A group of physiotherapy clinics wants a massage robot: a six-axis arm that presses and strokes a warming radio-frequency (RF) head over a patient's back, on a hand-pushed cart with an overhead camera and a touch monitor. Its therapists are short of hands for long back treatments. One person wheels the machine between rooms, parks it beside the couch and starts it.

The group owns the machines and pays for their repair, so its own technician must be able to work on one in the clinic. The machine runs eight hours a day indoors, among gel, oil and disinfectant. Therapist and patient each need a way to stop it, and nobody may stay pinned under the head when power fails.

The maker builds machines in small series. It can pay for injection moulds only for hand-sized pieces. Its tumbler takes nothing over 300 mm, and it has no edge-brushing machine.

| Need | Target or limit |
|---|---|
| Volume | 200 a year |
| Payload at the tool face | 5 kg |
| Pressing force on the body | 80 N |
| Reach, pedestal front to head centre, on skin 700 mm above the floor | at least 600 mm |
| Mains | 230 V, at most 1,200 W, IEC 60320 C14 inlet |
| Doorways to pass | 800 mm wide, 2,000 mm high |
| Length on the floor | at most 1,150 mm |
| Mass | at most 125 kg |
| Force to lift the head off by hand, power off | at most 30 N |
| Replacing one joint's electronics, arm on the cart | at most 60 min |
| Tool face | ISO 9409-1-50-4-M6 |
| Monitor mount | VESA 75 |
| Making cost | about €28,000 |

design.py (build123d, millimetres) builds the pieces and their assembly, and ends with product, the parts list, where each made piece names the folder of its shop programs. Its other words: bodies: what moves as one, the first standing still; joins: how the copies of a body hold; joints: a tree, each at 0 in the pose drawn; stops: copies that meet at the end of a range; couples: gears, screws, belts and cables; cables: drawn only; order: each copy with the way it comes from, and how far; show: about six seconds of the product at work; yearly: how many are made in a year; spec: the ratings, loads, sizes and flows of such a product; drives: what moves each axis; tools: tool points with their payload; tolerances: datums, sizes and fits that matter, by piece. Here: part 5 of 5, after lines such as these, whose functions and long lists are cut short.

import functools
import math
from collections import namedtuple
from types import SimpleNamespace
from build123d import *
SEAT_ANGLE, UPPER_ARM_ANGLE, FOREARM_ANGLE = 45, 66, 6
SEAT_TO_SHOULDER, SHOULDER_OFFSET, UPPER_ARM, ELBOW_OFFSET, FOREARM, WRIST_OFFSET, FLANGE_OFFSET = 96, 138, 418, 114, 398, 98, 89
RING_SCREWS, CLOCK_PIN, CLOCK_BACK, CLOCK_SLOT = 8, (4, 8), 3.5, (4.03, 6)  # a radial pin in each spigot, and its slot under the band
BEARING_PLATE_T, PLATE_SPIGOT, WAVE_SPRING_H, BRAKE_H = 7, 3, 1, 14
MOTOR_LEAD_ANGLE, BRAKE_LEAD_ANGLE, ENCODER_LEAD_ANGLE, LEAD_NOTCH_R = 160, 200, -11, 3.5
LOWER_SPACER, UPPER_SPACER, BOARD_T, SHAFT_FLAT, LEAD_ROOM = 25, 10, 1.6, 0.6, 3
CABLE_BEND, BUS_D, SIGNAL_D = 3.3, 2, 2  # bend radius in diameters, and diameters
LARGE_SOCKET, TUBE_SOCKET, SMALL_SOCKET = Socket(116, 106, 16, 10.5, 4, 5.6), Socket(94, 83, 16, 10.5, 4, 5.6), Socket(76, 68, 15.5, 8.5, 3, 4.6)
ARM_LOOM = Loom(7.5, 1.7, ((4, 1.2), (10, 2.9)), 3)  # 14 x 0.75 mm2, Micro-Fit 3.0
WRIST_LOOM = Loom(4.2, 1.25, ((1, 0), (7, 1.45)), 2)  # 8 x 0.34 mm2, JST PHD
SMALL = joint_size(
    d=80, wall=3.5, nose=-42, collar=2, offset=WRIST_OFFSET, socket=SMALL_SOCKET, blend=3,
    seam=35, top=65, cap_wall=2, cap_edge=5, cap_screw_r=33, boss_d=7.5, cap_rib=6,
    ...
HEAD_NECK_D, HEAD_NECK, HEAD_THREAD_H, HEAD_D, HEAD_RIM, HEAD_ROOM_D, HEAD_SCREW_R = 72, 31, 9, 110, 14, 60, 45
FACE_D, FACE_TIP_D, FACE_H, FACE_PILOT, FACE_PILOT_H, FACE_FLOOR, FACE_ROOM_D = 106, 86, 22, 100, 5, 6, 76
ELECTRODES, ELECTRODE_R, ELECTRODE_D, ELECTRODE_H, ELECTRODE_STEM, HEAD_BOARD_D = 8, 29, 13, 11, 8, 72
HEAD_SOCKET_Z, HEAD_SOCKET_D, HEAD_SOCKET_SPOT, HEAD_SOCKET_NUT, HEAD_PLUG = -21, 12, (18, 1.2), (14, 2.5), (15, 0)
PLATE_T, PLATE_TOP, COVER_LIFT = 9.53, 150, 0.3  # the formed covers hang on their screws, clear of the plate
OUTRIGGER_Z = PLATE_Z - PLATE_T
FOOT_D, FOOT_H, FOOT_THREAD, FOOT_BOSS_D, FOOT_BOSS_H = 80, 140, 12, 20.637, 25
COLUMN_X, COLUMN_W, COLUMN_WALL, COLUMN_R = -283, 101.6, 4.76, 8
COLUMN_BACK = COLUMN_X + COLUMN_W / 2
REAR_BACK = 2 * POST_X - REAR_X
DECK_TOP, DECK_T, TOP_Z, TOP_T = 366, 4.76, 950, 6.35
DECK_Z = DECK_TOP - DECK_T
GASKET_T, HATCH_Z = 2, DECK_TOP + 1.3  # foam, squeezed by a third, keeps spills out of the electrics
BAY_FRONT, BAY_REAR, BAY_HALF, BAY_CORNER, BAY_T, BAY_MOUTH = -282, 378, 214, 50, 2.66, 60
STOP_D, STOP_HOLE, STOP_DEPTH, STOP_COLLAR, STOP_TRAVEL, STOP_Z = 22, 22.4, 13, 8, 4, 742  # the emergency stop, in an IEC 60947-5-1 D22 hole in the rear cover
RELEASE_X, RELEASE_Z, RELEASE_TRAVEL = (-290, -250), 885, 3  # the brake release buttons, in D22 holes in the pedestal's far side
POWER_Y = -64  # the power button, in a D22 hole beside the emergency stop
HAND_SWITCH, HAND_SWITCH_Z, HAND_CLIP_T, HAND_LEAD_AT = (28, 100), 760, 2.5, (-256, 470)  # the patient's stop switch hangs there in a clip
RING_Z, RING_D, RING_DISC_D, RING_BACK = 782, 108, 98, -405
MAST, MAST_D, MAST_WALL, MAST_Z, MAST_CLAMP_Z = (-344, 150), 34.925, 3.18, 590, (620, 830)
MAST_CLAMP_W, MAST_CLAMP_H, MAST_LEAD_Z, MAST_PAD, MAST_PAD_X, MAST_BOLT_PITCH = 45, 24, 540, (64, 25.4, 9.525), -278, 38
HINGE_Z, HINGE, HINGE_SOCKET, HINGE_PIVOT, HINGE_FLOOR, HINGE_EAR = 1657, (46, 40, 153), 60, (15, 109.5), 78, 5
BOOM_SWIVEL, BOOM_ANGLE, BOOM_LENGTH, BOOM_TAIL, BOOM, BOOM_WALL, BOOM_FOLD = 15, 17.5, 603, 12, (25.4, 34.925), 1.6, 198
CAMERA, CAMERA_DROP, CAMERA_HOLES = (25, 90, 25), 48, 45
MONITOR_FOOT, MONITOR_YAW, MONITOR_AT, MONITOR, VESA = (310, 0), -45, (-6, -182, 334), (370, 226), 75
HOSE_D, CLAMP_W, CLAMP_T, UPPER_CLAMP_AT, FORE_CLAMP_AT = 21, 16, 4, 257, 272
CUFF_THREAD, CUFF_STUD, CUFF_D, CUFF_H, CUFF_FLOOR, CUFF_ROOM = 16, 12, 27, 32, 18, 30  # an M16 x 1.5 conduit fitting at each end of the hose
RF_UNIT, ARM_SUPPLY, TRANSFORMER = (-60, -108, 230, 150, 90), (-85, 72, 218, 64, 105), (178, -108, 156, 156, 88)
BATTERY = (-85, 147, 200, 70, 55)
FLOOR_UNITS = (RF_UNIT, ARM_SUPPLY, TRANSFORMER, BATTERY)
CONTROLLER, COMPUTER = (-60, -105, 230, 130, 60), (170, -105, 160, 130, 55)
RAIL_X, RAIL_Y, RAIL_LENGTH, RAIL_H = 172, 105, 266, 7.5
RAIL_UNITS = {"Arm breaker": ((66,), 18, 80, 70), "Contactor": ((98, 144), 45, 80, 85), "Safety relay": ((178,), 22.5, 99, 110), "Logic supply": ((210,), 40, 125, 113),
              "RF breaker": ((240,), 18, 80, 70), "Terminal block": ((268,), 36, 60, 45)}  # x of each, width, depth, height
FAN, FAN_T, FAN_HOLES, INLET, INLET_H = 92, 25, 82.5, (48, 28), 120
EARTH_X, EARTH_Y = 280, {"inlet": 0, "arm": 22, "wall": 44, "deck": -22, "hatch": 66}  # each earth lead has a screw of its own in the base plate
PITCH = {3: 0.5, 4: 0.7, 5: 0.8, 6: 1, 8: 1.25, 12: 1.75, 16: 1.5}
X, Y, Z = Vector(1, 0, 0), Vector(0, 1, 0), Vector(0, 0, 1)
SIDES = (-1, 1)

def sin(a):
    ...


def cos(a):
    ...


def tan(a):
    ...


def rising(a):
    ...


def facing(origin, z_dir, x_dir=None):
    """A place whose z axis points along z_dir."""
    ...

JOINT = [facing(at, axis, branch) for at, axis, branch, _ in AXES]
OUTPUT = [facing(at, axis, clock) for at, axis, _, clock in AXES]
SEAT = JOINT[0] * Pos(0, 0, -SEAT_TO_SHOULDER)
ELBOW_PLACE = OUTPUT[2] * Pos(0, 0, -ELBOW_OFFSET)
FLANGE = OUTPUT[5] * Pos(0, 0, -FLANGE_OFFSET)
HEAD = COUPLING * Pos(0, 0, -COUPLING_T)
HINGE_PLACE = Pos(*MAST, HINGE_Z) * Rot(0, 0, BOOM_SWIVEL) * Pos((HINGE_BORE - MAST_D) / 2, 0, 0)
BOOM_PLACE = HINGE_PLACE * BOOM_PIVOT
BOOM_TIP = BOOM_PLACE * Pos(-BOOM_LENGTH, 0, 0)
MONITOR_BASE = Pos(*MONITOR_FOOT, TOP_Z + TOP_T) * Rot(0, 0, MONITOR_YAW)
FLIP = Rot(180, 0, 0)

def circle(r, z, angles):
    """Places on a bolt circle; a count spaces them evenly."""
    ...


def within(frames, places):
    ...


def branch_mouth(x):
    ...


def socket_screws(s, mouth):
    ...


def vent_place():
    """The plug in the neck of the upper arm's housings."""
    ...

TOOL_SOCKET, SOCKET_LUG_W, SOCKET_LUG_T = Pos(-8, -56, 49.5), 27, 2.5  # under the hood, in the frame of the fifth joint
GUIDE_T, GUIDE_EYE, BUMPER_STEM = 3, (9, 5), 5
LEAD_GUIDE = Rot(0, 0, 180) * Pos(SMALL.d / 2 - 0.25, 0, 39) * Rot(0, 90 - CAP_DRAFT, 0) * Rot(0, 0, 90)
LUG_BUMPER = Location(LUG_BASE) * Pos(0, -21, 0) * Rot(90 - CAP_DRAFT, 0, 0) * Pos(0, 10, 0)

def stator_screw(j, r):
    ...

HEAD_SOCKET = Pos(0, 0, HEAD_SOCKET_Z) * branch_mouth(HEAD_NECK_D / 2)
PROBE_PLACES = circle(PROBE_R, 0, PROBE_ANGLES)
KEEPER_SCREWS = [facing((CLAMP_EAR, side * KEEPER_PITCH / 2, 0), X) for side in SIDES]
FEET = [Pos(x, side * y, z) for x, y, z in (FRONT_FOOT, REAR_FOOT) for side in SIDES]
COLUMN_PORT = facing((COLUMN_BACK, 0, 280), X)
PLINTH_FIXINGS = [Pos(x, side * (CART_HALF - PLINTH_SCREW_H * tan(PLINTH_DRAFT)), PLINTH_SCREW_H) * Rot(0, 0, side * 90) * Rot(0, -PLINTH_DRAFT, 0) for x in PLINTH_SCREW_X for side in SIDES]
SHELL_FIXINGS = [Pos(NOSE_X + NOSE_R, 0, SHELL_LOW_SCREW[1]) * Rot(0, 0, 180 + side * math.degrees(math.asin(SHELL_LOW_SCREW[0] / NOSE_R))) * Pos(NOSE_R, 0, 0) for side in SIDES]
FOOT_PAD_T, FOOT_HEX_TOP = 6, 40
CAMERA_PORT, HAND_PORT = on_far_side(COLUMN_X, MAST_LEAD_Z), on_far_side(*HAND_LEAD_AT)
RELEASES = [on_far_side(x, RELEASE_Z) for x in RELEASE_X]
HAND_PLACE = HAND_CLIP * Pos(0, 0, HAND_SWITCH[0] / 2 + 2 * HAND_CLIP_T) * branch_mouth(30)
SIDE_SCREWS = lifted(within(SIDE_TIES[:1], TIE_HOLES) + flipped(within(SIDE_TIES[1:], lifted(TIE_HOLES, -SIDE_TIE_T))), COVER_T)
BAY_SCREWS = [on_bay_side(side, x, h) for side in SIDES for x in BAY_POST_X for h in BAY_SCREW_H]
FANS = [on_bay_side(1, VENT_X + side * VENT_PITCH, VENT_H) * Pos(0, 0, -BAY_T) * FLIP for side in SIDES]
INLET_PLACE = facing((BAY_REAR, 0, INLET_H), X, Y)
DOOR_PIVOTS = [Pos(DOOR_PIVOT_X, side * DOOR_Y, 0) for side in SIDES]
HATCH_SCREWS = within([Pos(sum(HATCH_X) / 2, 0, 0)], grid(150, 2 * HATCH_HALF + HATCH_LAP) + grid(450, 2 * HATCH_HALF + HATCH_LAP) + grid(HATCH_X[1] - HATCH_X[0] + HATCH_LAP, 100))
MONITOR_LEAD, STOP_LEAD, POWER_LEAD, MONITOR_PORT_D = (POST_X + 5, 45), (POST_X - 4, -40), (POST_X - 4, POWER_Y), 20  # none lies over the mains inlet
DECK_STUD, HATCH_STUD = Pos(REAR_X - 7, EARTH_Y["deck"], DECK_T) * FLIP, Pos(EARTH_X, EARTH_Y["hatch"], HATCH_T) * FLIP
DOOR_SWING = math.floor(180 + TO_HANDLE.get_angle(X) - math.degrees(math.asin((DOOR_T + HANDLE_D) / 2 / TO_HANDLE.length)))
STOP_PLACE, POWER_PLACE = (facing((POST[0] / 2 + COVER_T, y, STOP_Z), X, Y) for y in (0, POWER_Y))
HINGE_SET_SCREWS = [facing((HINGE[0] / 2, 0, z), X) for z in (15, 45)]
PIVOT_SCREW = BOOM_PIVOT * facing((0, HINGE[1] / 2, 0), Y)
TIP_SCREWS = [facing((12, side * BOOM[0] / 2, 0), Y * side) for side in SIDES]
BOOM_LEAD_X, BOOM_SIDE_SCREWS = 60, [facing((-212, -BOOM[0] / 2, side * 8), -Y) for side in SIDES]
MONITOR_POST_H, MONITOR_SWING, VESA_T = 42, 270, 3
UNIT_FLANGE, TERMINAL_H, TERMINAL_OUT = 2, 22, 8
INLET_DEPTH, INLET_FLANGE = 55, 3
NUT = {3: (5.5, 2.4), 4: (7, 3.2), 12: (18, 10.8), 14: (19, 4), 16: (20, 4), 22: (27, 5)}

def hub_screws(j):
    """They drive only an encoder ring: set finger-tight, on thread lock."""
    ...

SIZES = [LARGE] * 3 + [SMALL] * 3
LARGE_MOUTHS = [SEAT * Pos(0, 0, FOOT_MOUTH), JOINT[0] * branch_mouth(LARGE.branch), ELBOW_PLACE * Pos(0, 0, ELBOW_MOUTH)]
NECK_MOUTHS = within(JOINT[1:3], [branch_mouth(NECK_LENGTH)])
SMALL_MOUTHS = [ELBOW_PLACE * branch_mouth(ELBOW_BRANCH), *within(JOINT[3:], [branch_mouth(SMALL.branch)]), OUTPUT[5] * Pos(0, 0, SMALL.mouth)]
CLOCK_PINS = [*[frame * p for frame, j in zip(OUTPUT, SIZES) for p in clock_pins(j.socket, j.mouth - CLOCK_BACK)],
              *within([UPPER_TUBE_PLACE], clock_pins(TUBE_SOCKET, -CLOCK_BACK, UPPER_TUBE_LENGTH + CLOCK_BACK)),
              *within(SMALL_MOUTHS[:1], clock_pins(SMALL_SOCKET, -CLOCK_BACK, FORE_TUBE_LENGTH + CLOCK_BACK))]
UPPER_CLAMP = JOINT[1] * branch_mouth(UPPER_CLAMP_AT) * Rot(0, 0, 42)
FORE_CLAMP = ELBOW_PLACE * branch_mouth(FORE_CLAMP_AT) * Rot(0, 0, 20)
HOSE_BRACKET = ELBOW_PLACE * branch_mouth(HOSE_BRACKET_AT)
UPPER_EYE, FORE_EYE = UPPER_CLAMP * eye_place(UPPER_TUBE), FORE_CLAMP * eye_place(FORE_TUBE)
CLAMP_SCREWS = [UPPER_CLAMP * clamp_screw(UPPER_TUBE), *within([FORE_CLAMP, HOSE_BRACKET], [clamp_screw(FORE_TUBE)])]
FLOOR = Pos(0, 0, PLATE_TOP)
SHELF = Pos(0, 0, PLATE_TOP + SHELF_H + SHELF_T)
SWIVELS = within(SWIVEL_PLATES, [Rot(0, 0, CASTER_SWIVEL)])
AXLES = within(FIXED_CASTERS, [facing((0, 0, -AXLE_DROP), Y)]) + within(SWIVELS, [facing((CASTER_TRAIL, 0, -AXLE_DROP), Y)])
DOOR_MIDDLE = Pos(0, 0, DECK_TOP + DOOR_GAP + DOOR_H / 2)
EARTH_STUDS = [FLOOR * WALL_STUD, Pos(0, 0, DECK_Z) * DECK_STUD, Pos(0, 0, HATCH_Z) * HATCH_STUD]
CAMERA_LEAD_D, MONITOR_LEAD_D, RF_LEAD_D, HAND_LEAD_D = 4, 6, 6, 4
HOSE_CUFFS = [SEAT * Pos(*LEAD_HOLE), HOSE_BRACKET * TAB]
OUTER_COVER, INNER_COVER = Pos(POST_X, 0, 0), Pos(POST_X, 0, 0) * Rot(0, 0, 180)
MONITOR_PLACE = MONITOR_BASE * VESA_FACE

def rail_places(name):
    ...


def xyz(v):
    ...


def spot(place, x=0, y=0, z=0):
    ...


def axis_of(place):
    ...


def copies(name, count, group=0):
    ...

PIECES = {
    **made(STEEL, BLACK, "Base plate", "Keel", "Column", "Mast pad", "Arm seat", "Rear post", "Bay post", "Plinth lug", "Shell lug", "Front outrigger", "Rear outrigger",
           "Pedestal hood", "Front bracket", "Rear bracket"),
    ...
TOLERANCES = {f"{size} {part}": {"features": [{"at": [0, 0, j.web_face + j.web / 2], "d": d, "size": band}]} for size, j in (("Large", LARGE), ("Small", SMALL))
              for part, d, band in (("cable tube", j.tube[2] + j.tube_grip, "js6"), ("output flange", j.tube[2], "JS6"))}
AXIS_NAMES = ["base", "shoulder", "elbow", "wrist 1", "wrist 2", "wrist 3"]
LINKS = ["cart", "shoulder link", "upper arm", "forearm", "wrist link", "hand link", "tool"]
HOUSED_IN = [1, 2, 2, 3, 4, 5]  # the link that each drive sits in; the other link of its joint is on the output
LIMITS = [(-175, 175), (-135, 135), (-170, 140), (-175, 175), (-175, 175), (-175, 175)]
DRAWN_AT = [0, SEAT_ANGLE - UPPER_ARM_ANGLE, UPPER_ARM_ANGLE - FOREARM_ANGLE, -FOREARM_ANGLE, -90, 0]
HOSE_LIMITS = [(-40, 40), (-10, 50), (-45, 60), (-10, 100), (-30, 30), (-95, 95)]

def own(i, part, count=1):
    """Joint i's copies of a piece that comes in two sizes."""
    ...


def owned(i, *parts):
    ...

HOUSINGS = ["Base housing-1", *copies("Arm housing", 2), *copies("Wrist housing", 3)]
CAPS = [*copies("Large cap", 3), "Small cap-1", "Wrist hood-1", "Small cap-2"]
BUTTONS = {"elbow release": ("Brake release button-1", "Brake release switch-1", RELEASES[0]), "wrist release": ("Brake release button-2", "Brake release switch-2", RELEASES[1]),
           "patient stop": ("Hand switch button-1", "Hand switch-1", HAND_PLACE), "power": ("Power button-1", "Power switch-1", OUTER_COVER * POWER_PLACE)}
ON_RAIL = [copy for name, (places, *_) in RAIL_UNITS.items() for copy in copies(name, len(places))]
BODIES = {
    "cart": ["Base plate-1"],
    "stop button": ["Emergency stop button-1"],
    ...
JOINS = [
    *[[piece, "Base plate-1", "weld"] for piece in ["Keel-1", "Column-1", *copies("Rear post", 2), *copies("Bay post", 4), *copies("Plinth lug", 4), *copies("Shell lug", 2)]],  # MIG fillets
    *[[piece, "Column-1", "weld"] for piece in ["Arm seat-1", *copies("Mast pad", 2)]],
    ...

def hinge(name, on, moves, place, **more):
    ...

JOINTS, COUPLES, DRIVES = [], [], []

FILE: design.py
for i, name in enumerate(AXIS_NAMES):
    home, other = LINKS[HOUSED_IN[i]], LINKS[2 * i + 1 - HOUSED_IN[i]]
    shaft, sleeve, tube, flange = owned(i, "rotor shaft", "motor sleeve", "cable tube", "output flange")
    motor_screw, output_screw = copies("Hub screw", 2, i)
    BODIES[home] += [HOUSINGS[i], CAPS[i], *copies("Cap screw", 4, i), *own(i, "gear screw", SIZES[i].gear_holes), f"Stator screw-{i + 1}", *own(i, "bearing outer ring", 2),
                     *owned(i, "roller bearing outer ring", "flexspline", "motor sleeve", "stator", "wave washer", "bearing plate", "brake", "encoder reader", "driver board", "harness grip"),
                     *[c for part in ("Bearing plate screw", "Brake screw", "Lower spacer", "Upper spacer", "Board screw") for c in copies(part, 3, i)]]
    BODIES[other] += [flange, tube, f"Clocking pin-{i + 1}", output_screw, *own(i, "spline screw", SIZES[i].spline_holes),
                      *owned(i, "shaft seal", "circular spline", "roller bearing inner ring", "tail bearing inner ring", "output hub", "output encoder ring")]
    BODIES[f"{name} rotor"] = [shaft, motor_screw, *owned(i, "rotor", "wave generator", "brake disc", "motor hub", "motor encoder ring", "tail bearing outer ring"), *own(i, "bearing inner ring", 2)]
    JOINS += [*[[part, shaft, "glue"] for part in owned(i, "rotor", "wave generator")], *[[inner, shaft, "press"] for inner in own(i, "bearing inner ring", 2)],
              [*own(i, "stator"), sleeve, "glue"], [tube, flange, "press"], [f"Clocking pin-{i + 1}", flange, "press"],
              *[[*owned(i, f"{end} encoder ring", f"{end} hub"), "glue"] for end in ("motor", "output")]]
    JOINTS += [hinge(name, LINKS[i], LINKS[i + 1], JOINT[i] * Pos(0, 0, SIZES[i].gear_ring_face + 3), range=[limit - DRAWN_AT[i] for limit in LIMITS[i]]),
               hinge(f"{name} rotor", home, f"{name} rotor", JOINT[i])]
    # With the flexspline fixed and the circular spline as output, a gear gives one more than its catalogue ratio
    COUPLES += [{"follows": f"{name} rotor", "drive": name, "ratio": (SIZES[i].ratio + 1) * (1 if home == LINKS[i] else -1), "between": owned(i, "wave generator", "circular spline"), "unit": True}]
    DRIVES += [{"joint": name, "by": owned(i, "stator", "rotor"), "rated": SIZES[i].rated, "peak": SIZES[i].peak, "speed": 180, "brake": True, "safe_limits": list(HOSE_LIMITS[i])}]
JOINTS += [
    hinge("boom fold", "cart", "boom", BOOM_PLACE * facing((0, 0, 0), Y), range=[0, BOOM_FOLD], holds_by=["Boom washer-1", "Boom-1"]),  # the pivot screw sets 4.5 N m of friction
    hinge("monitor swivel", "cart", "monitor", MONITOR_BASE * Pos(0, 0, MONITOR_POST_H), range=[-MONITOR_SWING / 2, MONITOR_SWING / 2], holds_by=["Monitor post-1", "Monitor arm-1"]),
    hinge("near door", "cart", "near door", DOOR_PIVOTS[0] * DOOR_MIDDLE, range=[0, DOOR_SWING], holds_by=["Door catch-1", "Door strike-1"]),
    hinge("far door", "cart", "far door", DOOR_PIVOTS[1] * DOOR_MIDDLE * FLIP, range=[0, DOOR_SWING], holds_by=["Door catch-2", "Door strike-3"]),
    hinge("emergency stop", "cart", "stop button", OUTER_COVER * STOP_PLACE, type="slide", range=[-STOP_TRAVEL, 0], holds_by=["Emergency stop switch-1", "Emergency stop button-1"]),
    *[hinge(name, "cart", name, place, type="slide", range=[-RELEASE_TRAVEL, 0], holds_by=[switch, button]) for name, (button, switch, place) in BUTTONS.items()],
    *[hinge(f"swivel {k}", "cart", f"swivel {k}", place) for k, place in enumerate(SWIVELS, 1)],
    *[hinge(f"wheel {k}", "cart" if k < 3 else f"swivel {k - 2}", f"wheel {k}", place) for k, place in enumerate(AXLES, 1)],
]

STOPS = [*[{"joint": "boom fold", "at": angle, "between": ["Boom-1", "Boom hinge-1"]} for angle in (0, BOOM_FOLD)],
         *[{"joint": "emergency stop", "at": travel, "between": ["Emergency stop button-1", "Emergency stop switch-1"]} for travel in (-STOP_TRAVEL, 0)],
         *[{"joint": name, "at": travel, "between": [button, switch]} for name, (button, switch, _) in BUTTONS.items() for travel in (-RELEASE_TRAVEL, 0)],
         *[{"joint": door, "at": angle, "between": pair} for k, door in enumerate(("near door", "far door"), 1)
           for angle, pair in ((0, [f"Door strike-{2 * k - 1}", f"Door catch-{k}"]), (DOOR_SWING, [f"Amber door-{k}", "Handle-1"]))]]


def foot_turns(travel):
    return int(360 * travel / PITCH[FOOT_THREAD])


# A foot is screwed down, and its nut run up against the boss. Its range ends at the floor here, though the stem has 9 mm more to lift the wheel
for k, place in enumerate(FEET, 1):
    clear = place.position.Z
    rise = OUTRIGGER_Z - FOOT_BOSS_H - clear - FOOT_HEX_TOP - NUT[FOOT_THREAD][1]
    JOINTS += [hinge(f"leveller {k}", "cart", f"leveller {k}", place, type="screw", pitch=PITCH[FOOT_THREAD], range=[foot_turns(-clear), foot_turns(rise)]),
               hinge(f"lock nut {k}", f"leveller {k}", f"lock nut {k}", place * Pos(0, 0, FOOT_HEX_TOP), type="screw", pitch=PITCH[FOOT_THREAD], range=[0, foot_turns(rise + clear)],
                     after={f"leveller {k}": foot_turns(-clear)})]
    STOPS += [{"joint": f"{joint} {k}", "at": foot_turns(travel), "between": [f"Foot lock nut-{k}", f"Foot boss-{k}"]} for joint, travel in (("leveller", rise), ("lock nut", rise + clear))]


# ---- The product: order of assembly
def put(names, way=None, travel=40):
    step = {"put": [names] if isinstance(names, str) else list(names)}
    return [step if way is None else {**step, "from": [round(c, 7) for c in way], "travel": travel}]


def put_along(names, *moves):
    return [{**put(names)[0], "path": [xyz(move) for move in moves]}]


def screw_in(names, places, travel=16):
    """Screws that go in from different sides, each along its own axis."""
    return [step for name, place in zip(names, places) for step in put(name, axis_of(place), travel)]


def stretch_on(*bands):
    # Closed rubber rings: slipped on beside their seats before the links meet, and then stretched into place
    return [{"put": [name], "in_place": "opened"} for name in bands]


def group(name, *steps):
    return [{"group": name, "steps": sum(steps, [])}]


def joint_steps(i):
    """One drive, built on the bench and bolted into its housing. Its zero is stored there, in a fixture that takes the flange's pin and the housing's slot."""
    j, up, name = SIZES[i], axis_of(JOINT[i]), AXIS_NAMES[i]
    inner, outer, hub_screw = own(i, "bearing inner ring", 2), own(i, "bearing outer ring", 2), copies("Hub screw", 2, i)
    hub_way = [axis_of(JOINT[i] * place) for place in hub_screws(j)]
    return (group(f"{name} shaft", put(own(i, "rotor shaft")), put(own(i, "rotor"), up, 70), put([inner[0], outer[0]], -up, 50))
            + group(f"{name} motor hub", put(own(i, "motor hub")), put(own(i, "motor encoder ring"), up))
            + group(f"{name} output hub", put(own(i, "output hub")), put(own(i, "output encoder ring"), -up))
            + group(f"{name} drive", put(own(i, "motor sleeve")), put(own(i, "wave washer"), up, 50), put(own(i, "stator"), up), put(f"Stator screw-{i + 1}", axis_of(JOINT[i] * stator_screw(j, 0))),
                    put(f"@{name} shaft", up, 90), put(own(i, "bearing plate"), up), put(copies("Bearing plate screw", 3, i), up), put([inner[1], outer[1]], up),
                    put(owned(i, "brake", "brake disc"), up), put(f"@{name} motor hub", up), put(hub_screw[0], hub_way[0]), put(copies("Brake screw", 3, i), up), put(copies("Lower spacer", 3, i), up),
                    put(owned(i, "flexspline", "roller bearing outer ring", "roller bearing inner ring", "circular spline", "wave generator"), -up))
            + group(f"{name} output", put(own(i, "output flange")), put(f"Clocking pin-{i + 1}", axis_of(CLOCK_PINS[i])), put(own(i, "cable tube"), up), put(own(i, "shaft seal"), up, 130))
            + group(f"{name} joint", put(HOUSINGS[i]), put(f"@{name} drive", -up, 115), put(own(i, "gear screw", j.gear_holes), -up, 55), put(f"@{name} output", -up, 130),
                    put(own(i, "spline screw", j.spline_holes), -up), put(owned(i, "tail bearing inner ring", "tail bearing outer ring"), up), put(own(i, "encoder reader"), up),
                    put(copies("Upper spacer", 3, i), up), put(f"@{name} output hub", up), put(hub_screw[1], hub_way[1], 60),
                    put(own(i, "driver board"), up), put(copies("Board screw", 3, i), up), put(own(i, "harness grip"), up)))


def socket_steps(screw, k, socket, mouths):
    return screw_in(copies(screw, RING_SCREWS, k), socket_screws(socket, mouths[k]), 12.5)


def hood_steps():
    out = axis_of(JOINT[4] * LEAD_GUIDE)
    return group("hood", put("Wrist hood-1"), put("Lug bumper-1", axis_of(JOINT[4] * LUG_BUMPER), 16), put("Lead guide-1", out, 16), put("Lead guide screw-1", out, 16), put("Lead guide nut-1", -out, 10))


def close_cap(i, fitted=None):
    return put(fitted or CAPS[i], axis_of(JOINT[i])) + put(copies("Cap screw", 4, i), axis_of(JOINT[i]), 75)


def collar_steps(k, name, place):
    way = axis_of(CLAMP_SCREWS[k - 1])
    return put(name, axis_of(place), 120) + put(f"Hose clamp screw-{k}", way, 25) + put(f"Hose clamp nut-{k}", -way, 10)


def tube_steps(k, name, *collars):
    return group(f"tube {k}", put(name), *collars, screw_in(copies("Clocking pin", 2, k + 2), CLOCK_PINS[2 * k + 4:]))


def hose_steps():
    """The hose is pushed through the upper clamp's sleeve, laid into the fore clamp, and latched in its cuffs."""
    out, mouth = axis_of(FORE_EYE * KEEPER_SCREWS[0]), axis_of(HOSE_CUFFS[1])
    return (put("Hose cuff-2", mouth, 14) + put("Hose cuff nut-1", -mouth, 10)
            + put("Hose keeper-1", out, 20) + put(copies("Keeper screw", 2), out, 25) + put_along(copies("Keeper nut", 2), -out * 6.2, -ALONG_FOREARM * 20))


def earth_steps(k):
    way = axis_of(EARTH_STUDS[k - 1])
    return put(f"Earth stud-{k}", -way) + put(f"Earth terminal-{len(EARTH_Y) + k}", way, 15) + put(f"Earth nut-{k}", way, 15)


OVERHEAD = 830  # from the base plate to above the rear posts
UP, UP_SLOPE = [axis_of(place) for place in JOINT], rising(SEAT_ANGLE + 90)
ALONG_UPPER_ARM, ALONG_FOREARM, FAR_SIDE = rising(UPPER_ARM_ANGLE), rising(FOREARM_ANGLE), axis_of(CAMERA_PORT)
BOOM_SIDE, BOOM_OUT, BOOM_UP = axis_of(HINGE_PLACE * PIVOT_SCREW), spot(BOOM_PLACE, -1) - BOOM_PLACE.position, axis_of(BOOM_PLACE)
ORDER = sum([
    put("Base plate-1"), put("Keel-1", -Z), put(["Column-1", *copies("Rear post", 2), *copies("Plinth lug", 4), *copies("Shell lug", 2), *copies("Bay post", 4)], Z), put("Arm seat-1", UP[0]),
    put(copies("Mast pad", 2), Y), put("Column grommet-1", X),  # the frame is coated between these two steps
    put("Keel plug-1", -X), put("Keel plug-2", X),
    *[group(f"{end} outrigger", put(f"{end} outrigger-1"), put(copies("Foot boss", 2, k), -Z)) + put(f"@{end} outrigger", -Z) for k, end in enumerate(("Front", "Rear"))],
    *[put([f"Fixed fork-{k}", f"Caster axle-{k}", f"Wheel-{k}", f"Tyre-{k}"], -Z) + put([f"Caster plate-{k}", *BODIES[f"swivel {k}"], *BODIES[f"wheel {k + 2}"]], -Z) for k in (1, 2)],
    put(copies("Caster screw", 16), -Z, 150),
    *[group(f"leveller {k}", put([f"Levelling foot-{k}", f"Foot pad-{k}"]), put(f"Foot lock nut-{k}", Z, 100)) + put(f"@leveller {k}", -Z, 80) for k in (1, 2, 3, 4)],
    group("rail", put("DIN rail-1"), *[put(unit, X, RAIL_LENGTH) for unit in ON_RAIL]), put("@rail", Z, OVERHEAD),
    put(["RF generator-1", "Arm supply-1", "Transformer-1", "Backup battery-1", *copies("Earth terminal", len(EARTH_Y))], Z, OVERHEAD),
    put(copies("Unit screw", 4 * len(FLOOR_UNITS)) + copies("Rail screw", 2) + copies("Earth screw", len(EARTH_Y)), Z, OVERHEAD),
    group("shelf", put("Shelf-1"), put(copies("Shelf nut", 8), -Z)),
    put(copies("Shelf pillar", 4), Z, OVERHEAD), put("@shelf", -Y, 220), put(["Arm controller-1", "Computer-1"], Z, OVERHEAD), put(copies("Shelf screw", 12), Z, OVERHEAD),
    group("bay wall", put("Bay wall-1"), put(copies("Fan stud", 8), Y), put(copies("Cheek nut", 4), X), put(copies("Inlet nut", 2), -X), earth_steps(1),
          put(copies("Fan", 2), -Y), put(copies("Fan nut", 8), -Y), put(["Near cheek-1", "Far cheek-1"], -X), put(copies("Cheek screw", 4), -X)),
    put_along("@bay wall", Z * 230, X * 300, Z * 600), put("Vent panel-1", -Y, 2), put("Vent panel-2", Y, 2), screw_in(copies("Vent screw", 8), BAY_SCREWS),
    put("Plinth-1", Z, 950), screw_in(copies("Plinth screw", 4), within(PLINTH_FIXINGS, [branch_mouth(0)])), put("Mains inlet-1", X, 90), put(copies("Inlet screw", 2), X),
    group("deck", put("Deck-1"), earth_steps(2), put(copies("Door catch", 2), Z), put(copies("Catch screw", 4) + copies("Deck grommet", 3), Z), put("Bay seal-1", -Z)),
    put_along("@deck", Z * 595, X * 200), put(copies("Deck screw", 4), Z), put("Post gasket-1", Z, 595),
    group("hood", put("Pedestal hood-1"), put(copies("Hood nut", 2), -X)),
    group("pedestal", put("Pedestal cover-1"), put("@hood", Z, 220), put(["Camera lead grommet-2", "Hand lead grommet-1", "Hand switch clip-1"], FAR_SIDE), put(copies("Clip screw", 2), FAR_SIDE),
          *[put([f"Brake release switch-{k}", f"Brake release button-{k}"], FAR_SIDE) for k in (1, 2)], put(copies("Clip nut", 2) + copies("Stop switch nut", 3)[1:], -FAR_SIDE, 20)),
    put("@pedestal", X, 200), put(copies("Pedestal screw", 4), X), put_along(["Hand switch-1", "Hand switch button-1"], -Z * 48, FAR_SIDE * 60),
    *[put(f"Side tie-{k + 1}", -X, 150) + screw_in(copies("Side screw", 2, k), SIDE_SCREWS[2 * k:]) for k in (0, 1)],
    put([*copies("Arm foot dowel", 2), "Hose cuff-1"], UP[0]), put("Arm foot-1", UP[0]), put(copies("Arm foot bolt", 4) + ["Harness grommet-1"], UP[0]),
    group("rear cover", put("Outer cover-1"), put(["Emergency stop switch-1", "Emergency stop button-1"], X), put(["Power switch-1", "Power button-1"], X), put(["Stop switch nut-1", "Stop switch nut-4"], -X),
          put(copies("Flank spacer", 2), Y), put(copies("Flank spacer", 2, 1), -Y)),
    put("@rear cover", X), put("Inner cover-1", -X), put(copies("Cover screw", 6), X), put(copies("Cover screw", 10)[6:], -X), put("Handle-1", X), put(copies("Handle screw", 2), -X, 80),
    put(copies("Flank screw", 2), -Y), put(copies("Flank screw", 2, 1), Y), put("Front bracket-1", X), put(copies("Bracket screw", 2), X), put("Rear bracket-1", -X), put(copies("Bracket screw", 2, 1), -X),
    group("hatch", put("Deck hatch-1"), earth_steps(3), put("Hatch gasket-1", -Z)), put_along("@hatch", Z * 30, -Y * 400), put(copies("Hatch screw", len(HATCH_SCREWS)), Z),
    *[group(f"door {k}", put(f"Amber door-{k}"), *[put([f"Door pivot-{n}", f"Door strike-{n}"], way) + put(f"Door washer-{n}", way) for n, way in ((2 * k - 1, -Z), (2 * k, Z))]) + put(f"@door {k}", Z) for k in (1, 2)],
    group("top", put("Top-1"), put(copies("Door catch", 2, 1), -Z), put(copies("Catch screw", 4, 1), -Z), put("Monitor lead grommet-1", Z)),
    put_along("@top", Z * 10, X * 60), put(copies("Top screw", 4), Z), put("Plate frame-1", -Y), put("Name plate-1", -Y),
    *[joint_steps(i) for i in range(6)],
    tube_steps(1, "Upper arm tube-1", collar_steps(1, "Upper hose clamp-1", UPPER_CLAMP)),
    tube_steps(2, "Forearm tube-1", collar_steps(2, "Fore hose clamp-1", FORE_CLAMP), collar_steps(3, "Hose bracket-1", HOSE_BRACKET)), hood_steps(),
    group("arm", put("@base joint"), put("@shoulder joint", UP[1]), socket_steps("Joint screw", 1, LARGE_SOCKET, LARGE_MOUTHS), close_cap(0),
          put("@tube 1", ALONG_UPPER_ARM), socket_steps("Neck screw", 0, TUBE_SOCKET, NECK_MOUTHS),
          put("@elbow joint", ALONG_UPPER_ARM), socket_steps("Neck screw", 1, TUBE_SOCKET, NECK_MOUTHS), screw_in(copies("Housing plug", 2), within(JOINT[1:3], [vent_place()])), close_cap(1),
          put("Elbow-1", -UP[2]), socket_steps("Joint screw", 2, LARGE_SOCKET, LARGE_MOUTHS), close_cap(2), put("Name plate-2", UP[2]),
          put("@tube 2", ALONG_FOREARM), socket_steps("Wrist screw", 0, SMALL_SOCKET, SMALL_MOUTHS),
          put("@wrist 1 joint", ALONG_FOREARM), socket_steps("Wrist screw", 1, SMALL_SOCKET, SMALL_MOUTHS), put("@wrist 2 joint", -UP[3]), socket_steps("Wrist screw", 2, SMALL_SOCKET, SMALL_MOUTHS),
          put("@wrist 3 joint", -UP[4]), socket_steps("Wrist screw", 3, SMALL_SOCKET, SMALL_MOUTHS), put("Tool flange-1", -Z), socket_steps("Wrist screw", 4, SMALL_SOCKET, SMALL_MOUTHS),
          close_cap(3), close_cap(4, "@hood"), close_cap(5), put("Tool socket-1", -X, 34), put("Tool socket nut-1", X, 15),
          stretch_on("Joint band-2", "Joint band-3", "Gap band-2", "Gap band-3", *copies("Neck band", 2), *copies("Forearm band", 2), *copies("Wrist band", 3))),
    put("@arm", UP[0]), socket_steps("Joint screw", 0, LARGE_SOCKET, LARGE_MOUTHS), stretch_on("Joint band-1", "Gap band-1"),
    group("shell", put("Pedestal shell-1"), put("Ring lens-1", X), put("Ring disc-1", -X), put("Ring light-1", X)),
    put(copies("Shell spacer", 2) + copies("Shell pad", 2), UP[0]), put_along("@shell", -X * 18, -UP_SLOPE * 130, -X * 200), put("Shell collar-1", UP_SLOPE, 70),
    put(copies("Shell top screw", 2), UP[0], 30), screw_in(copies("Shell screw", 4), [SEAT, SEAT, *within(SHELL_FIXINGS, [branch_mouth(0)])]),
    group("sensor", put("Force sensor-1"), put("Flange dowel-1", Z)), put("@sensor", -Z), put(copies("Sensor screw", 4), -Z), put("Coupling nut-1", -Z),
    group("coupling", put("Coupling plate-1"), put("Key pin-1", -Z)), put("@coupling", -Z), put(copies("Coupling screw", 4), -Z),
    *[group(f"electrode {k}", put(f"Electrode-{k}"), stretch_on(f"Electrode seal-{k}")) for k in range(1, ELECTRODES + 2)],
    group("head body", put("Head body-1"), put_along("Head connector-1", -X * 16, -Z * 40), put("Head connector nut-1", X)),
    group("head", put("Head face-1"), put(copies("Skin probe", 2), -Z), *[put(f"@electrode {k}", -Z) for k in range(1, ELECTRODES + 2)], put("Head board-1", Z),
          put(copies("Electrode screw", ELECTRODES + 1), Z), put("Face seal-1", Z), put("@head body", Z), put(copies("Head screw", 4), Z)),  # the leads are plugged before the body comes down
    put("@head", -Z), put("Head plug-1", X, 15), hose_steps(),
    put(copies("Mast standoff", 4), Y, 80), put(copies("Mast clamp", 2), Y), put(copies("Mast bolt", 4), Y, 130), put("Mast-1", Z, 280), put(copies("Mast clamp screw", 2), Y), put("Mast plug-1", -Z),
    group("boom", put("Boom-1"), put(["Boom sleeve-1", "Boom plate-1", *copies("Boom side screw", 2)], -BOOM_SIDE), put("Camera bracket-1", BOOM_OUT), screw_in(copies("Boom tip screw", 2), within([BOOM_TIP], TIP_SCREWS)),
          put("Camera lead grommet-1", -BOOM_UP, 10), put("Depth camera-1", -BOOM_UP), put(copies("Camera screw", 2), BOOM_UP, 15)),
    put("Boom hinge-1", Z, 70), screw_in(copies("Hinge set screw", 2), within([HINGE_PLACE], HINGE_SET_SCREWS)),
    put("@boom", Z, 70), put(copies("Boom washer", 2), Z, 55), put("Boom pivot screw-1", BOOM_SIDE, 45),
    put("Monitor post-1", Z), put(copies("Monitor post screw", 4), Z, 70), put("Monitor arm-1", Z),
    put(["Monitor-1", "Touch screen-1"], axis_of(MONITOR_PLACE)), put(copies("Monitor screw", 4), -axis_of(MONITOR_PLACE), 15),
], [])


# ---- The product: cables
RED_LEAD, BLACK_LEAD, GREY_LEAD, BLUE_LEAD = "red rubber", "black rubber", "grey rubber", "blue rubber"


def cable(d, finish, corners):
    """A cable that runs straight between (body, point) corners, and bends round them."""
    ways = [(b - a).normalized() for (_, a), (_, b) in zip(corners, corners[1:])]
    through = [(*corners[0], ways[0])]
    for (body, here), before, after in zip(corners[1:], ways, ways[1:]):
        half, r = before.get_angle(after) / 2, CABLE_BEND * d
        if half < 0.5:
            through += [(body, here, after)]
            continue
        crown = (body, here + (after - before).normalized() * (r / cos(half) - r), (before + after).normalized())
        through += [(body, here - before * (r * tan(half)), before), *[crown] * (half > 20), (body, here + after * (r * tan(half)), after)]
    return {"d": d, "finish": finish, "through": [[body, xyz(p), xyz(way)] for body, p, way in [*through, (*corners[-1], ways[-1])]]}


def twin_lead(corners):
    """Plus and minus, side by side."""
    return [cable(1.5, finish, [(body, p + Vector(0.6, 0.6, 0.6) * side) for body, p in corners]) for side, finish in zip(SIDES, (BLACK_LEAD, RED_LEAD))]


def on(body, *points, frame=Location()):
    return [(body, spot(frame, *p)) for p in points]


def from_plug(i, plug, x, y):
    """Up from a plug of joint i's driver board, and across under the cap to x, y."""
    j = SIZES[i]
    top = j.board_z + BOARD_T
    return on(LINKS[HOUSED_IN[i]], (*j.plugs[plug], top), (*j.plugs[plug], top + j.arch), (x, y, top + j.arch), frame=JOINT[i])


def through_tube(i, plug, aside):
    """From the board down the hollow shaft, in which the harness twists."""
    x, y, _ = spot(JOINT[i].inverse(), *(JOINT[i].position + aside))
    return from_plug(i, plug, x, y) + on(LINKS[2 * i + 1 - HOUSED_IN[i]], (x, y, SIZES[i].gear_face), frame=JOINT[i])


def through_branch(i, plug, aside):
    """From the board down beside the motor, to the middle of the branch."""
    x, y = (SIZES[i].sleeve_d + SIZES[i].loom.d) / 2 + 0.5, spot(JOINT[i].inverse(), *(JOINT[i].position + aside)).Y
    return from_plug(i, plug, x, y) + on(LINKS[HOUSED_IN[i]], (x, y, 0), frame=JOINT[i])


def terminal(unit, along, out=20):
    """A terminal of a cased unit, and a point out in the aisle."""
    x, y, _, width, _ = unit
    way, z = -math.copysign(1, y), (SHELF if unit in (CONTROLLER, COMPUTER) else FLOOR).position.Z + TERMINAL_H
    face = y + way * (width / 2 + TERMINAL_OUT)
    return on("cart", (x + along, face, z), (x + along, face + way * out, z))


def rail_terminal(name, along, across, k=0):
    return on("cart", (along, across, RAIL_UNITS[name][3]), frame=rail_places(name)[k])


def battery_terminal(along):
    x, y, _, _, height = BATTERY
    return on("cart", (x + along, y, height + TERMINAL_OUT), frame=FLOOR)


def overhead(a, b, z):
    """Two ends, joined under the deck at height z."""
    return a + on("cart", *[(p.X, p.Y, z) for p in (a[-1][1], b[-1][1]) if abs(p.Z - z) > 1]) + b[::-1]


def harness_runs(kind, offset):
    """The seven lengths from the controller through the six driver boards to the force sensor: loom, corners, and the joint and plug at each end.
    offset: how far a length lies off the axis, beside a loom."""
    foot = Y * offset(ARM_LOOM)
    base, upper, _, fore, wrist, hand = ((spot(place, y=1) - place.position) * offset(j.loom) for place, j in zip(JOINT, SIZES))
    under_seat, start = spot(SEAT, z=-24) + foot, terminal(CONTROLLER, math.copysign(5, foot.Y) - 88)[0]
    column = [start, *on("cart", (start[1].X, foot.Y, start[1].Z), (under_seat.X, foot.Y, start[1].Z), under_seat)]
    sensor = on("tool", *[OUTPUT[5].position + hand.normalized() * r + Z * z for r, z in ((hand.length, SMALL.flange_face - 2), (12.5, 8 - FLANGE_OFFSET), (12.5, -FLANGE_OFFSET))])
    tube, branch = f"tube_{kind}", f"branch_{kind}"
    outlet = "wrist_power" if kind == "power" else tube
    return [(ARM_LOOM, column + through_tube(0, tube, foot)[::-1], None, (0, tube)),
            (ARM_LOOM, through_branch(0, branch, base) + through_tube(1, tube, base)[::-1], (0, branch), (1, tube)),
            (ARM_LOOM, through_branch(1, branch, upper) + through_branch(2, branch, upper)[::-1], (1, branch), (2, branch)),
            (WRIST_LOOM, through_tube(2, outlet, fore) + on("forearm", ELBOW_PLACE.position + fore) + through_branch(3, branch, fore)[::-1], (2, outlet), (3, branch)),
            (WRIST_LOOM, through_tube(3, tube, wrist) + through_branch(4, branch, wrist)[::-1], (3, tube), (4, branch)),
            (WRIST_LOOM, through_tube(4, tube, hand) + through_branch(5, branch, hand)[::-1], (4, tube), (5, branch)),
            (WRIST_LOOM, through_tube(5, tube, hand) + sensor, (5, tube), None)]


def beside(corners, offset):
    """The corners of a core that keeps its place in a bundle."""
    ways, core = [(b - a).normalized() for (_, a), (_, b) in zip(corners, corners[1:])], []
    for (body, p), before, after in zip(corners, ways[:1] + ways, ways + ways[-1:]):
        offset = offset - before * (offset.dot(before + after) / before.dot(before + after))
        core.append((body, p + offset))
    return core


def fan_out(cores, loom, i, plug):
    """Spreads the cores' first ends over the two rows of a plug. At the elbow, the release core ends in a plug of its own."""
    j = SIZES[i]
    place = JOINT[i] * Pos(*j.plugs[plug]) * Rot(0, 0, j.plug_turns.get(plug, 0))
    pins = within([place], GridLocations(loom.pitch, loom.pitch, len(cores) // 2, 2))
    if (AXIS_NAMES[i], plug) == ("elbow", "branch_power"):
        pins[0] = JOINT[i] * Pos(*j.plugs["release"]) * Pos(-loom.pitch / 2, 0)
    for core, pin in zip(sorted(cores, key=lambda core: spot(place.inverse(), *core[0][1]).X), pins):
        core[:2] = [(body, spot(pin, z=spot(place.inverse(), *p).Z)) for body, p in core[:2]]


def power_cores(loom, corners, *ends):
    """One length of the loom, core by core. It comes crimped and tested; the contacts of one end pass the hollow shaft and then latch into their housing."""
    start = Plane(origin=(0, 0, 0), z_dir=corners[1][1] - corners[0][1])
    cores = [beside(corners, start.from_local_coords(p.position)) for count, r in loom.layers for p in circle(r, 0, count)]
    for end in ends:
        if end:
            fan_out(cores, loom, *end)
        cores = [core[::-1] for core in cores]
    return [cable(loom.core, RED_LEAD, core) for core in cores]


def drive_leads(i):
    """Motor, brake and encoder reader to their plugs on the joint's own board."""
    j, body = SIZES[i], LINKS[HOUSED_IN[i]]
    rise = j.d / 2 - j.wall - j.motor_d / 2 - 0.8
    inner, outer = (j.stator[0] - j.motor_d) / 2 - 0.1, (j.brake_d + j.motor_d) / 2 + 0.1
    motor = [(r * cos(MOTOR_LEAD_ANGLE), r * sin(MOTOR_LEAD_ANGLE), z) for r, z in
             ((rise, j.brake_z + 6 + rise - outer), (outer, j.brake_z + 6), (outer, j.brake_z - 1.5), (inner, j.sleeve_end + 1.5), (inner, j.stator_z + j.stator[2]))]

    def lead(plug, d, finish, angle, start):
        x, y = rise * cos(angle), rise * sin(angle)
        return cable(d, finish, from_plug(i, plug, x, y) + on(body, (x, y, start.position.Z), start.position, frame=JOINT[i]))

    return [cable(j.motor_d, BLACK_LEAD, from_plug(i, "motor", *motor[0][:2]) + on(body, *motor, frame=JOINT[i])),
            lead("brake", SIGNAL_D, BLUE_LEAD, BRAKE_LEAD_ANGLE, circle(j.brake_d / 2, j.brake_z + BRAKE_H - 4, [BRAKE_LEAD_ANGLE])[0]),
            lead("encoder", SIGNAL_D, GREY_LEAD, ENCODER_LEAD_ANGLE, Pos(j.ring_d / 2 + 6, 0, j.reader_z + BOARD_T + 1.5))]


def earth_lead(name, *points):
    """Through (x, z) corners, down to its ring terminal on the base plate."""
    x = EARTH_X + 5.5
    return cable(3, "green rubber", on("cart", *[(u, EARTH_Y[name], z) for u, z in (*points, (x, PLATE_TOP + 30), (x, PLATE_TOP + 1))]))


BESIDE_COLUMN = (COLUMN_W / 2 + BAY_MOUTH) / 2
INLET_BACK = spot(FLOOR * INLET_PLACE, z=-INLET_DEPTH)
UNDER_LEAD_HOLE, RF_PORT_Z = spot(HOSE_CUFFS[0], z=-28), COLUMN_PORT.position.Z - 6
HOSE_START, HOSE_END = (spot(cuff, z=CUFF_FLOOR) for cuff in HOSE_CUFFS)
# The hose between the two eyes is longer than they ever stand apart
HOSE = (on("cart", HOSE_START, spot(HOSE_CUFFS[0], z=60)) + on("shoulder link", (-392, 18, 1012), (-492, 20, 1056)) + on("upper arm", (-474, -18, 1160))
        + on("upper arm", (0, 0, -62), (0, 0, 82), frame=UPPER_EYE) + on("forearm", (-468, 100, 1348)) + on("forearm", (0, 0, -115), (0, 0, 50), frame=FORE_EYE)
        + on("forearm", (-872, 134, 1531), (-1012, 32, 1506), spot(HOSE_CUFFS[1], z=51), HOSE_END))
HAND_TAIL, RELEASE_DROP = spot(HAND_PLACE, z=-HAND_SWITCH[1]), [(MAST_PAD_X + side * 2, 68) for side in SIDES]
HEAD_FLOOR = FACE_FLOOR - FACE_H - HEAD_RIM - HEAD_NECK

# Rails
#   230 V, 5.2 A: Mains inlet (switch, fuses, filter) > Transformer > Terminal block > Arm supply.
#   Earth: inlet > Base plate > a lead each to Bay wall, Deck, Deck hatch and the arm's red loom, whose earth cores meet each joint at a plated hole of its board, and end on the Force sensor.
#     The other covers and the mast are bonded by their screws, on masked seats.
#   48 V: Arm supply (21 A) > Backup battery, which adds what peaks ask. Its outputs:
#     40 A: 6 mm2 > both Contactors in series > RF breaker (8 A) > RF generator (5 A), and > Arm breaker (20 A) > Arm controller's soft start and chopper > red loom > six driver boards > Force sensor.
#     4 A: Logic supply. 2 A, always on: both Brake release switches > two cores of the red loom.
#   The red loom has 5 x 0.75 mm2 a pole (27 A steady, 42 A for seconds) and, behind the elbow board's 10 A fuse, 3 x 0.34 mm2 (9 A). The large boards bear 41 A; the Arm breaker opens from 24 A.
#   A treatment takes about 11 A in all. With every axis at full speed and rated torque the arm takes 3 x 12 + 3 x 1.5 = 41 A, which the controller allows for 2 s and never exceeds; its mean is held to 13 A.
#   Off: the Power switch works the battery's remote input. When it is off or the mains fails, the battery's supply-good contacts open: one, in the RF interlock, cuts the RF at once;
#     at the other the Arm controller lifts off and parks. After 60 s (9 of the 120 Wh) the battery opens its 40 A and 4 A outputs. Its isolator, under the hatch, is for service and shipping.
#   24 V, 5 A: Logic supply > Arm controller, Computer, Safety relay and both Fans; the Monitor takes it in its lead from the Computer, the Ring light from the controller.
# Loads
#   Each motor (in a phase, large: 12 A rated, 15 A peak; small: 2.4 and 3.6 A): the bridge of its joint's driver board, black lead with two cores and contacts a phase.
#   Each brake (48 V, 0.2 A to lift, then pulsed at 40 %: 1.5 W): that board's low-side switch, blue lead. Each pair of encoder rings: its reader, SPI to that board, grey lead.
#   Driver boards and Force sensor: CAN from the Arm controller, grey lead beside the red one. Depth camera: USB through boom and mast to the Computer.
#   Electrodes (245 V, 1.4 A at most): Head board > Head connector > Tool socket > hose > RF generator, which the Computer sets over RS-485.
#   Skin probes, and the coding resistor in the Head connector: screened cores of that lead to the generator's isolated inputs. It cuts off at 43 C, or if the two probes disagree.
#   Emergency stop and Hand switch: in series, two channels to the Safety relay. It opens the RF interlock at once; the controller lifts the head off the body, as it does when the mains fails;
#     after 0.5 s each channel drops its Contactor, and the brakes close. The relay checks both mirror contacts before it takes a reset from the screen.
#   Brake release buttons (one for the elbow, one for the wrist): held down, each lifts its brakes from the battery, past Contactors and Arm controller; the other hand lifts the head, with about 25 N.
#     The same core wakes those joints' boards, which short their motors above 10 degrees a second. Base and shoulder carry the arm's weight, and stay braked.
CABLES = [
    *[core for run in harness_runs("power", lambda loom: BUS_D / 2) for core in power_cores(*run)],
    *[cable(BUS_D, GREY_LEAD, corners) for _, corners, *_ in harness_runs("bus", lambda loom: -loom.d / 2)],
    *[lead for i in range(6) for lead in drive_leads(i)],
    # RF, from the generator to the electrodes
    cable(RF_LEAD_D, BLACK_LEAD, overhead(terminal(RF_UNIT, -80, 25), on("cart", HOSE_START, UNDER_LEAD_HOLE, (UNDER_LEAD_HOLE.X, 0, RF_PORT_Z)), RF_PORT_Z)),
    cable(HOSE_D, "#8794ad plastic", HOSE),
    cable(RF_LEAD_D, BLACK_LEAD, on("forearm", HOSE_END, spot(HOSE_CUFFS[1], z=-40), (-925, -30, 1328), (-972, -62, 1368))  # a loop of 260 mm for wrist 1
          + on("wrist link", (0, 0, -79.5), (0, 0, -49.5), frame=JOINT[4] * TOOL_SOCKET)),
    cable(RF_LEAD_D, BLACK_LEAD, on("wrist link", (0, 0, 12.5), (0, 0, 52.5), frame=JOINT[4] * TOOL_SOCKET)
          + on("wrist link", *[(GUIDE_EYE[0], along, GUIDE_EYE[1]) for along in (63, -14)], frame=JOINT[4] * LEAD_GUIDE)
          + on("hand link", (-922, -167, 1437), (-964, -164, 1430), (-940, -110, 1428)) + on("tool", (-900, -110, 1429), (-908, -115, 1393))  # slack for the two outer joints
          + on("tool", (-40, 0, 20), (-18, 0, 20), frame=HEAD * HEAD_SOCKET)),
    # Inside the head, long enough to be plugged with the body held 60 mm off
    cable(3, BLACK_LEAD, on("tool", spot(HEAD_SOCKET, z=-12), (-20, 0, HEAD_SOCKET_Z), (-14, 21, -22), (HEAD_PLUG[0], 21, -24), (*HEAD_PLUG, -30), (*HEAD_PLUG, HEAD_FLOOR + BOARD_T), frame=HEAD)),
    *[cable(1.5, GREY_LEAD, on("tool", spot(HEAD_SOCKET, -3, 2.5 * side, -12), (-24, 2.5 * side, -18), (-24, 5 * side, -36), spot(probe, z=-36), spot(probe, z=HEAD_FLOOR), frame=HEAD))
      for side, probe in zip((1, -1), PROBE_PLACES)],
    # Mains
    cable(7, BLACK_LEAD, on("cart", INLET_BACK + Y * 8, (TRANSFORMER[0] + 20, 8, INLET_BACK.Z)) + terminal(TRANSFORMER, 20, 30)[::-1]),
    earth_lead("inlet", (INLET_BACK.X, INLET_BACK.Z), (INLET_BACK.X - 25, INLET_BACK.Z)),
    earth_lead("wall", (BAY_REAR - BAY_T - 1, INLET_BACK.Z - 5.5), (BAY_REAR - 30, INLET_BACK.Z - 5.5)),
    earth_lead("deck", (DECK_STUD.position.X - 5.5, DECK_Z - 1), (DECK_STUD.position.X - 5.5, 220)),
    earth_lead("hatch", (EARTH_X + 5.5, HATCH_Z - 1), (EARTH_X + 5.5, 340), (364, 340), (364, 190)),  # long enough to lift the hatch and undo its nut

    cable(3, "green rubber", on("cart", (EARTH_X - 5.5, EARTH_Y["arm"], 2), (CONTROLLER[0] - 98, EARTH_Y["arm"], 2), frame=FLOOR) + terminal(CONTROLLER, -98, 54)[::-1]),
    cable(7, BLACK_LEAD, overhead(terminal(TRANSFORMER, -20, 46), rail_terminal("Terminal block", 8, -8), 300)),
    cable(6, BLACK_LEAD, overhead(rail_terminal("Terminal block", -8, -8), terminal(ARM_SUPPLY, 80, 22), 310)),
    # 48 V
    cable(6, RED_LEAD, overhead(terminal(ARM_SUPPLY, 55, 22), battery_terminal(55), 280)),
    cable(6, RED_LEAD, overhead(battery_terminal(78), rail_terminal("Contactor", -12, 16), 270)),
    cable(6, RED_LEAD, overhead(rail_terminal("Contactor", -12, -16), rail_terminal("Contactor", -12, 16, 1), 266)),
    cable(6, RED_LEAD, overhead(rail_terminal("Contactor", -12, -16, 1), rail_terminal("Arm breaker", 0, 8), 300)),
    cable(6, RED_LEAD, overhead(rail_terminal("Arm breaker", 0, -16), terminal(CONTROLLER, 60), 324)),
    cable(4, RED_LEAD, overhead(rail_terminal("Contactor", 2, -16, 1), rail_terminal("RF breaker", 0, 16), 290)),
    cable(4, RED_LEAD, overhead(rail_terminal("RF breaker", 0, -16), terminal(RF_UNIT, 90), 282)),
    cable(4, RED_LEAD, overhead(battery_terminal(30), rail_terminal("Logic supply", 10, 40), 296)),
    cable(3, RED_LEAD, overhead(battery_terminal(-20), terminal(CONTROLLER, -45), 304)),
    *[cable(3, RED_LEAD, overhead(on("cart", spot(place, z=-STOP_DEPTH), spot(place, z=-STOP_DEPTH - 12), (*drop, RELEASE_Z - 34), (*drop, MAST_Z), (drop[0] + 33, drop[1], MAST_Z - 70)), terminal(CONTROLLER, along), 316))
      for place, drop, along in zip(RELEASES, RELEASE_DROP, (-76, -70))],
    # 24 V and the stop circuit
    cable(4, BLUE_LEAD, overhead(rail_terminal("Logic supply", -12, -40), terminal(CONTROLLER, 80), 322)),
    cable(4, BLUE_LEAD, overhead(rail_terminal("Logic supply", 12, -40), terminal(COMPUTER, 55), 322)),
    cable(3, BLUE_LEAD, overhead(rail_terminal("Logic supply", -12, -25), rail_terminal("Safety relay", 0, -25), 286)),
    *[cable(3, BLUE_LEAD, overhead(rail_terminal("Safety relay", 0, across), rail_terminal("Contactor", 10, across, k), 284)) for k, across in enumerate((6, 14))],
    cable(3, "yellow rubber", overhead(rail_terminal("Safety relay", -6, 32), battery_terminal(5), 312)),
    cable(3, "yellow rubber", overhead(battery_terminal(-7), terminal(RF_UNIT, 70), 292)),
    cable(3, BLUE_LEAD, overhead(battery_terminal(-40), terminal(CONTROLLER, -25), 310)),
    cable(6, BLUE_LEAD, overhead(on("cart", (REAR_BACK - STOP_DEPTH, POWER_Y, STOP_Z), (*POWER_LEAD, STOP_Z)), battery_terminal(-60), 331)),
    cable(3, BLUE_LEAD, overhead(rail_terminal("Safety relay", 0, 25), terminal(CONTROLLER, 20), 304)),
    *[core for place, across in zip(FANS, (25, 40))
      for core in twin_lead(overhead(rail_terminal("Logic supply", -12, across), on("cart", spot(FLOOR * place, z=FAN_T / 2) + Z * (FAN / 2 + 0.6)), 324))],
    cable(6, "yellow rubber", overhead(on("cart", (REAR_BACK - STOP_DEPTH, 0, STOP_Z), (STOP_LEAD[0], 0, STOP_Z), (*STOP_LEAD, DECK_TOP + 60)), rail_terminal("Safety relay", 0, -8), 338)),
    cable(HAND_LEAD_D, GREY_LEAD, overhead(on("cart", HAND_TAIL, HAND_TAIL - Z * 16, HAND_TAIL + Vector(10, 48, -46), HAND_TAIL + Vector(10, 48, -290), spot(HAND_PORT, z=24) - Z * 70,
                                              spot(HAND_PORT, z=24), spot(HAND_PORT, z=-26)), rail_terminal("Safety relay", 6, -15), 338)),
    *twin_lead(overhead(on("cart", (RING_BACK + 3, 0, RING_Z - 48), (RING_BACK + 40, 0, RING_Z - 48), (RING_BACK + 40, -BESIDE_COLUMN, 330), (BAY_FRONT + 60, -BESIDE_COLUMN, 330)),
                        terminal(CONTROLLER, -60), 330)),
    # Data
    cable(5, GREY_LEAD, overhead(terminal(COMPUTER, -55), terminal(CONTROLLER, 40), 330)),
    cable(4, GREY_LEAD, overhead(terminal(COMPUTER, -40, 30), terminal(RF_UNIT, 20, 23), 338)),
    cable(CAMERA_LEAD_D, BLACK_LEAD, overhead(
        on("boom", (0, -CAMERA[1] / 2, -CAMERA_DROP - 6), (0, -CAMERA[1] / 2 - 22, -CAMERA_DROP - 6), (32, -CAMERA[1] / 2 - 22, -CAMERA_DROP - 6),
           (BOOM_LEAD_X, 0, -BOOM[1]), (BOOM_LEAD_X, 0, 0), frame=BOOM_TIP)
        + on("cart", (0, 0, HINGE_PIVOT[1] + 4), (0, 0, -20), frame=HINGE_PLACE)
        + on("cart", (*MAST, MAST_LEAD_Z), spot(CAMERA_PORT, z=43), spot(CAMERA_PORT, z=-43), (COLUMN_X - 22, BESIDE_COLUMN, 350), (COLUMN_BACK + 12, BESIDE_COLUMN, 350)),
        terminal(COMPUTER, -10), 350)),
    cable(MONITOR_LEAD_D, BLACK_LEAD, overhead(
        on("monitor", (14, MONITOR_AT[1], 270), (-5, -150, 245), (-20, -135, 175), (-13, -88, 134), (-24, -32, 84), frame=MONITOR_BASE)
        + on("cart", spot(MONITOR_BASE, -34, 4, 38), (*MONITOR_LEAD, TOP_Z + 44)), terminal(COMPUTER, 25, 24), 334)),
]

# A treatment: the head comes down on the back, kneads along it in an S, strokes back and lifts off. Six angles, and seconds
STROKES = [(14, 31, 32, 62, 10, 0, 1.3), (13, 40, 29, 68, 9, -90, 0.6), (0, 37, 29, 65, 0, 0, 0.6), (-14, 30, 44, 73, -10, 90, 0.6),
           (-24, 36, 29, 62, -17, 0, 0.6), (-32, 37, 33, 64, -22, -90, 0.6), (8, 37, 32, 70, 6, 60, 1), (0, 0, 0, 0, 0, 0, 1.2)]

product = {
    "name": "Massage robot: six-axis arm on a cart",
    "yearly": 200,
    "pieces": PIECES,
    "tolerances": TOLERANCES,
    "bodies": BODIES,
    "joins": JOINS,
    "joints": JOINTS,
    "stops": STOPS,
    "couples": COUPLES,
    "drives": DRIVES,
    "tools": [{"on": "Tool flange-1", "at": xyz(FLANGE.position), "payload_kg": 5}],
    "cables": CABLES,
    "order": ORDER,
    "show": [{"move": dict(zip(AXIS_NAMES, angles)), "seconds": seconds} for *angles, seconds in STROKES],
    "spec": {"grams": 125000, "volts": 230, "watts": 1200, "mates": [["Tool flange-1", "PCD 50"], ["Monitor arm-1", "VESA 75"]],
             "loads": [{"on": "Head face-1", "newtons": 80, "way": [0, 0, 1]}]},
}
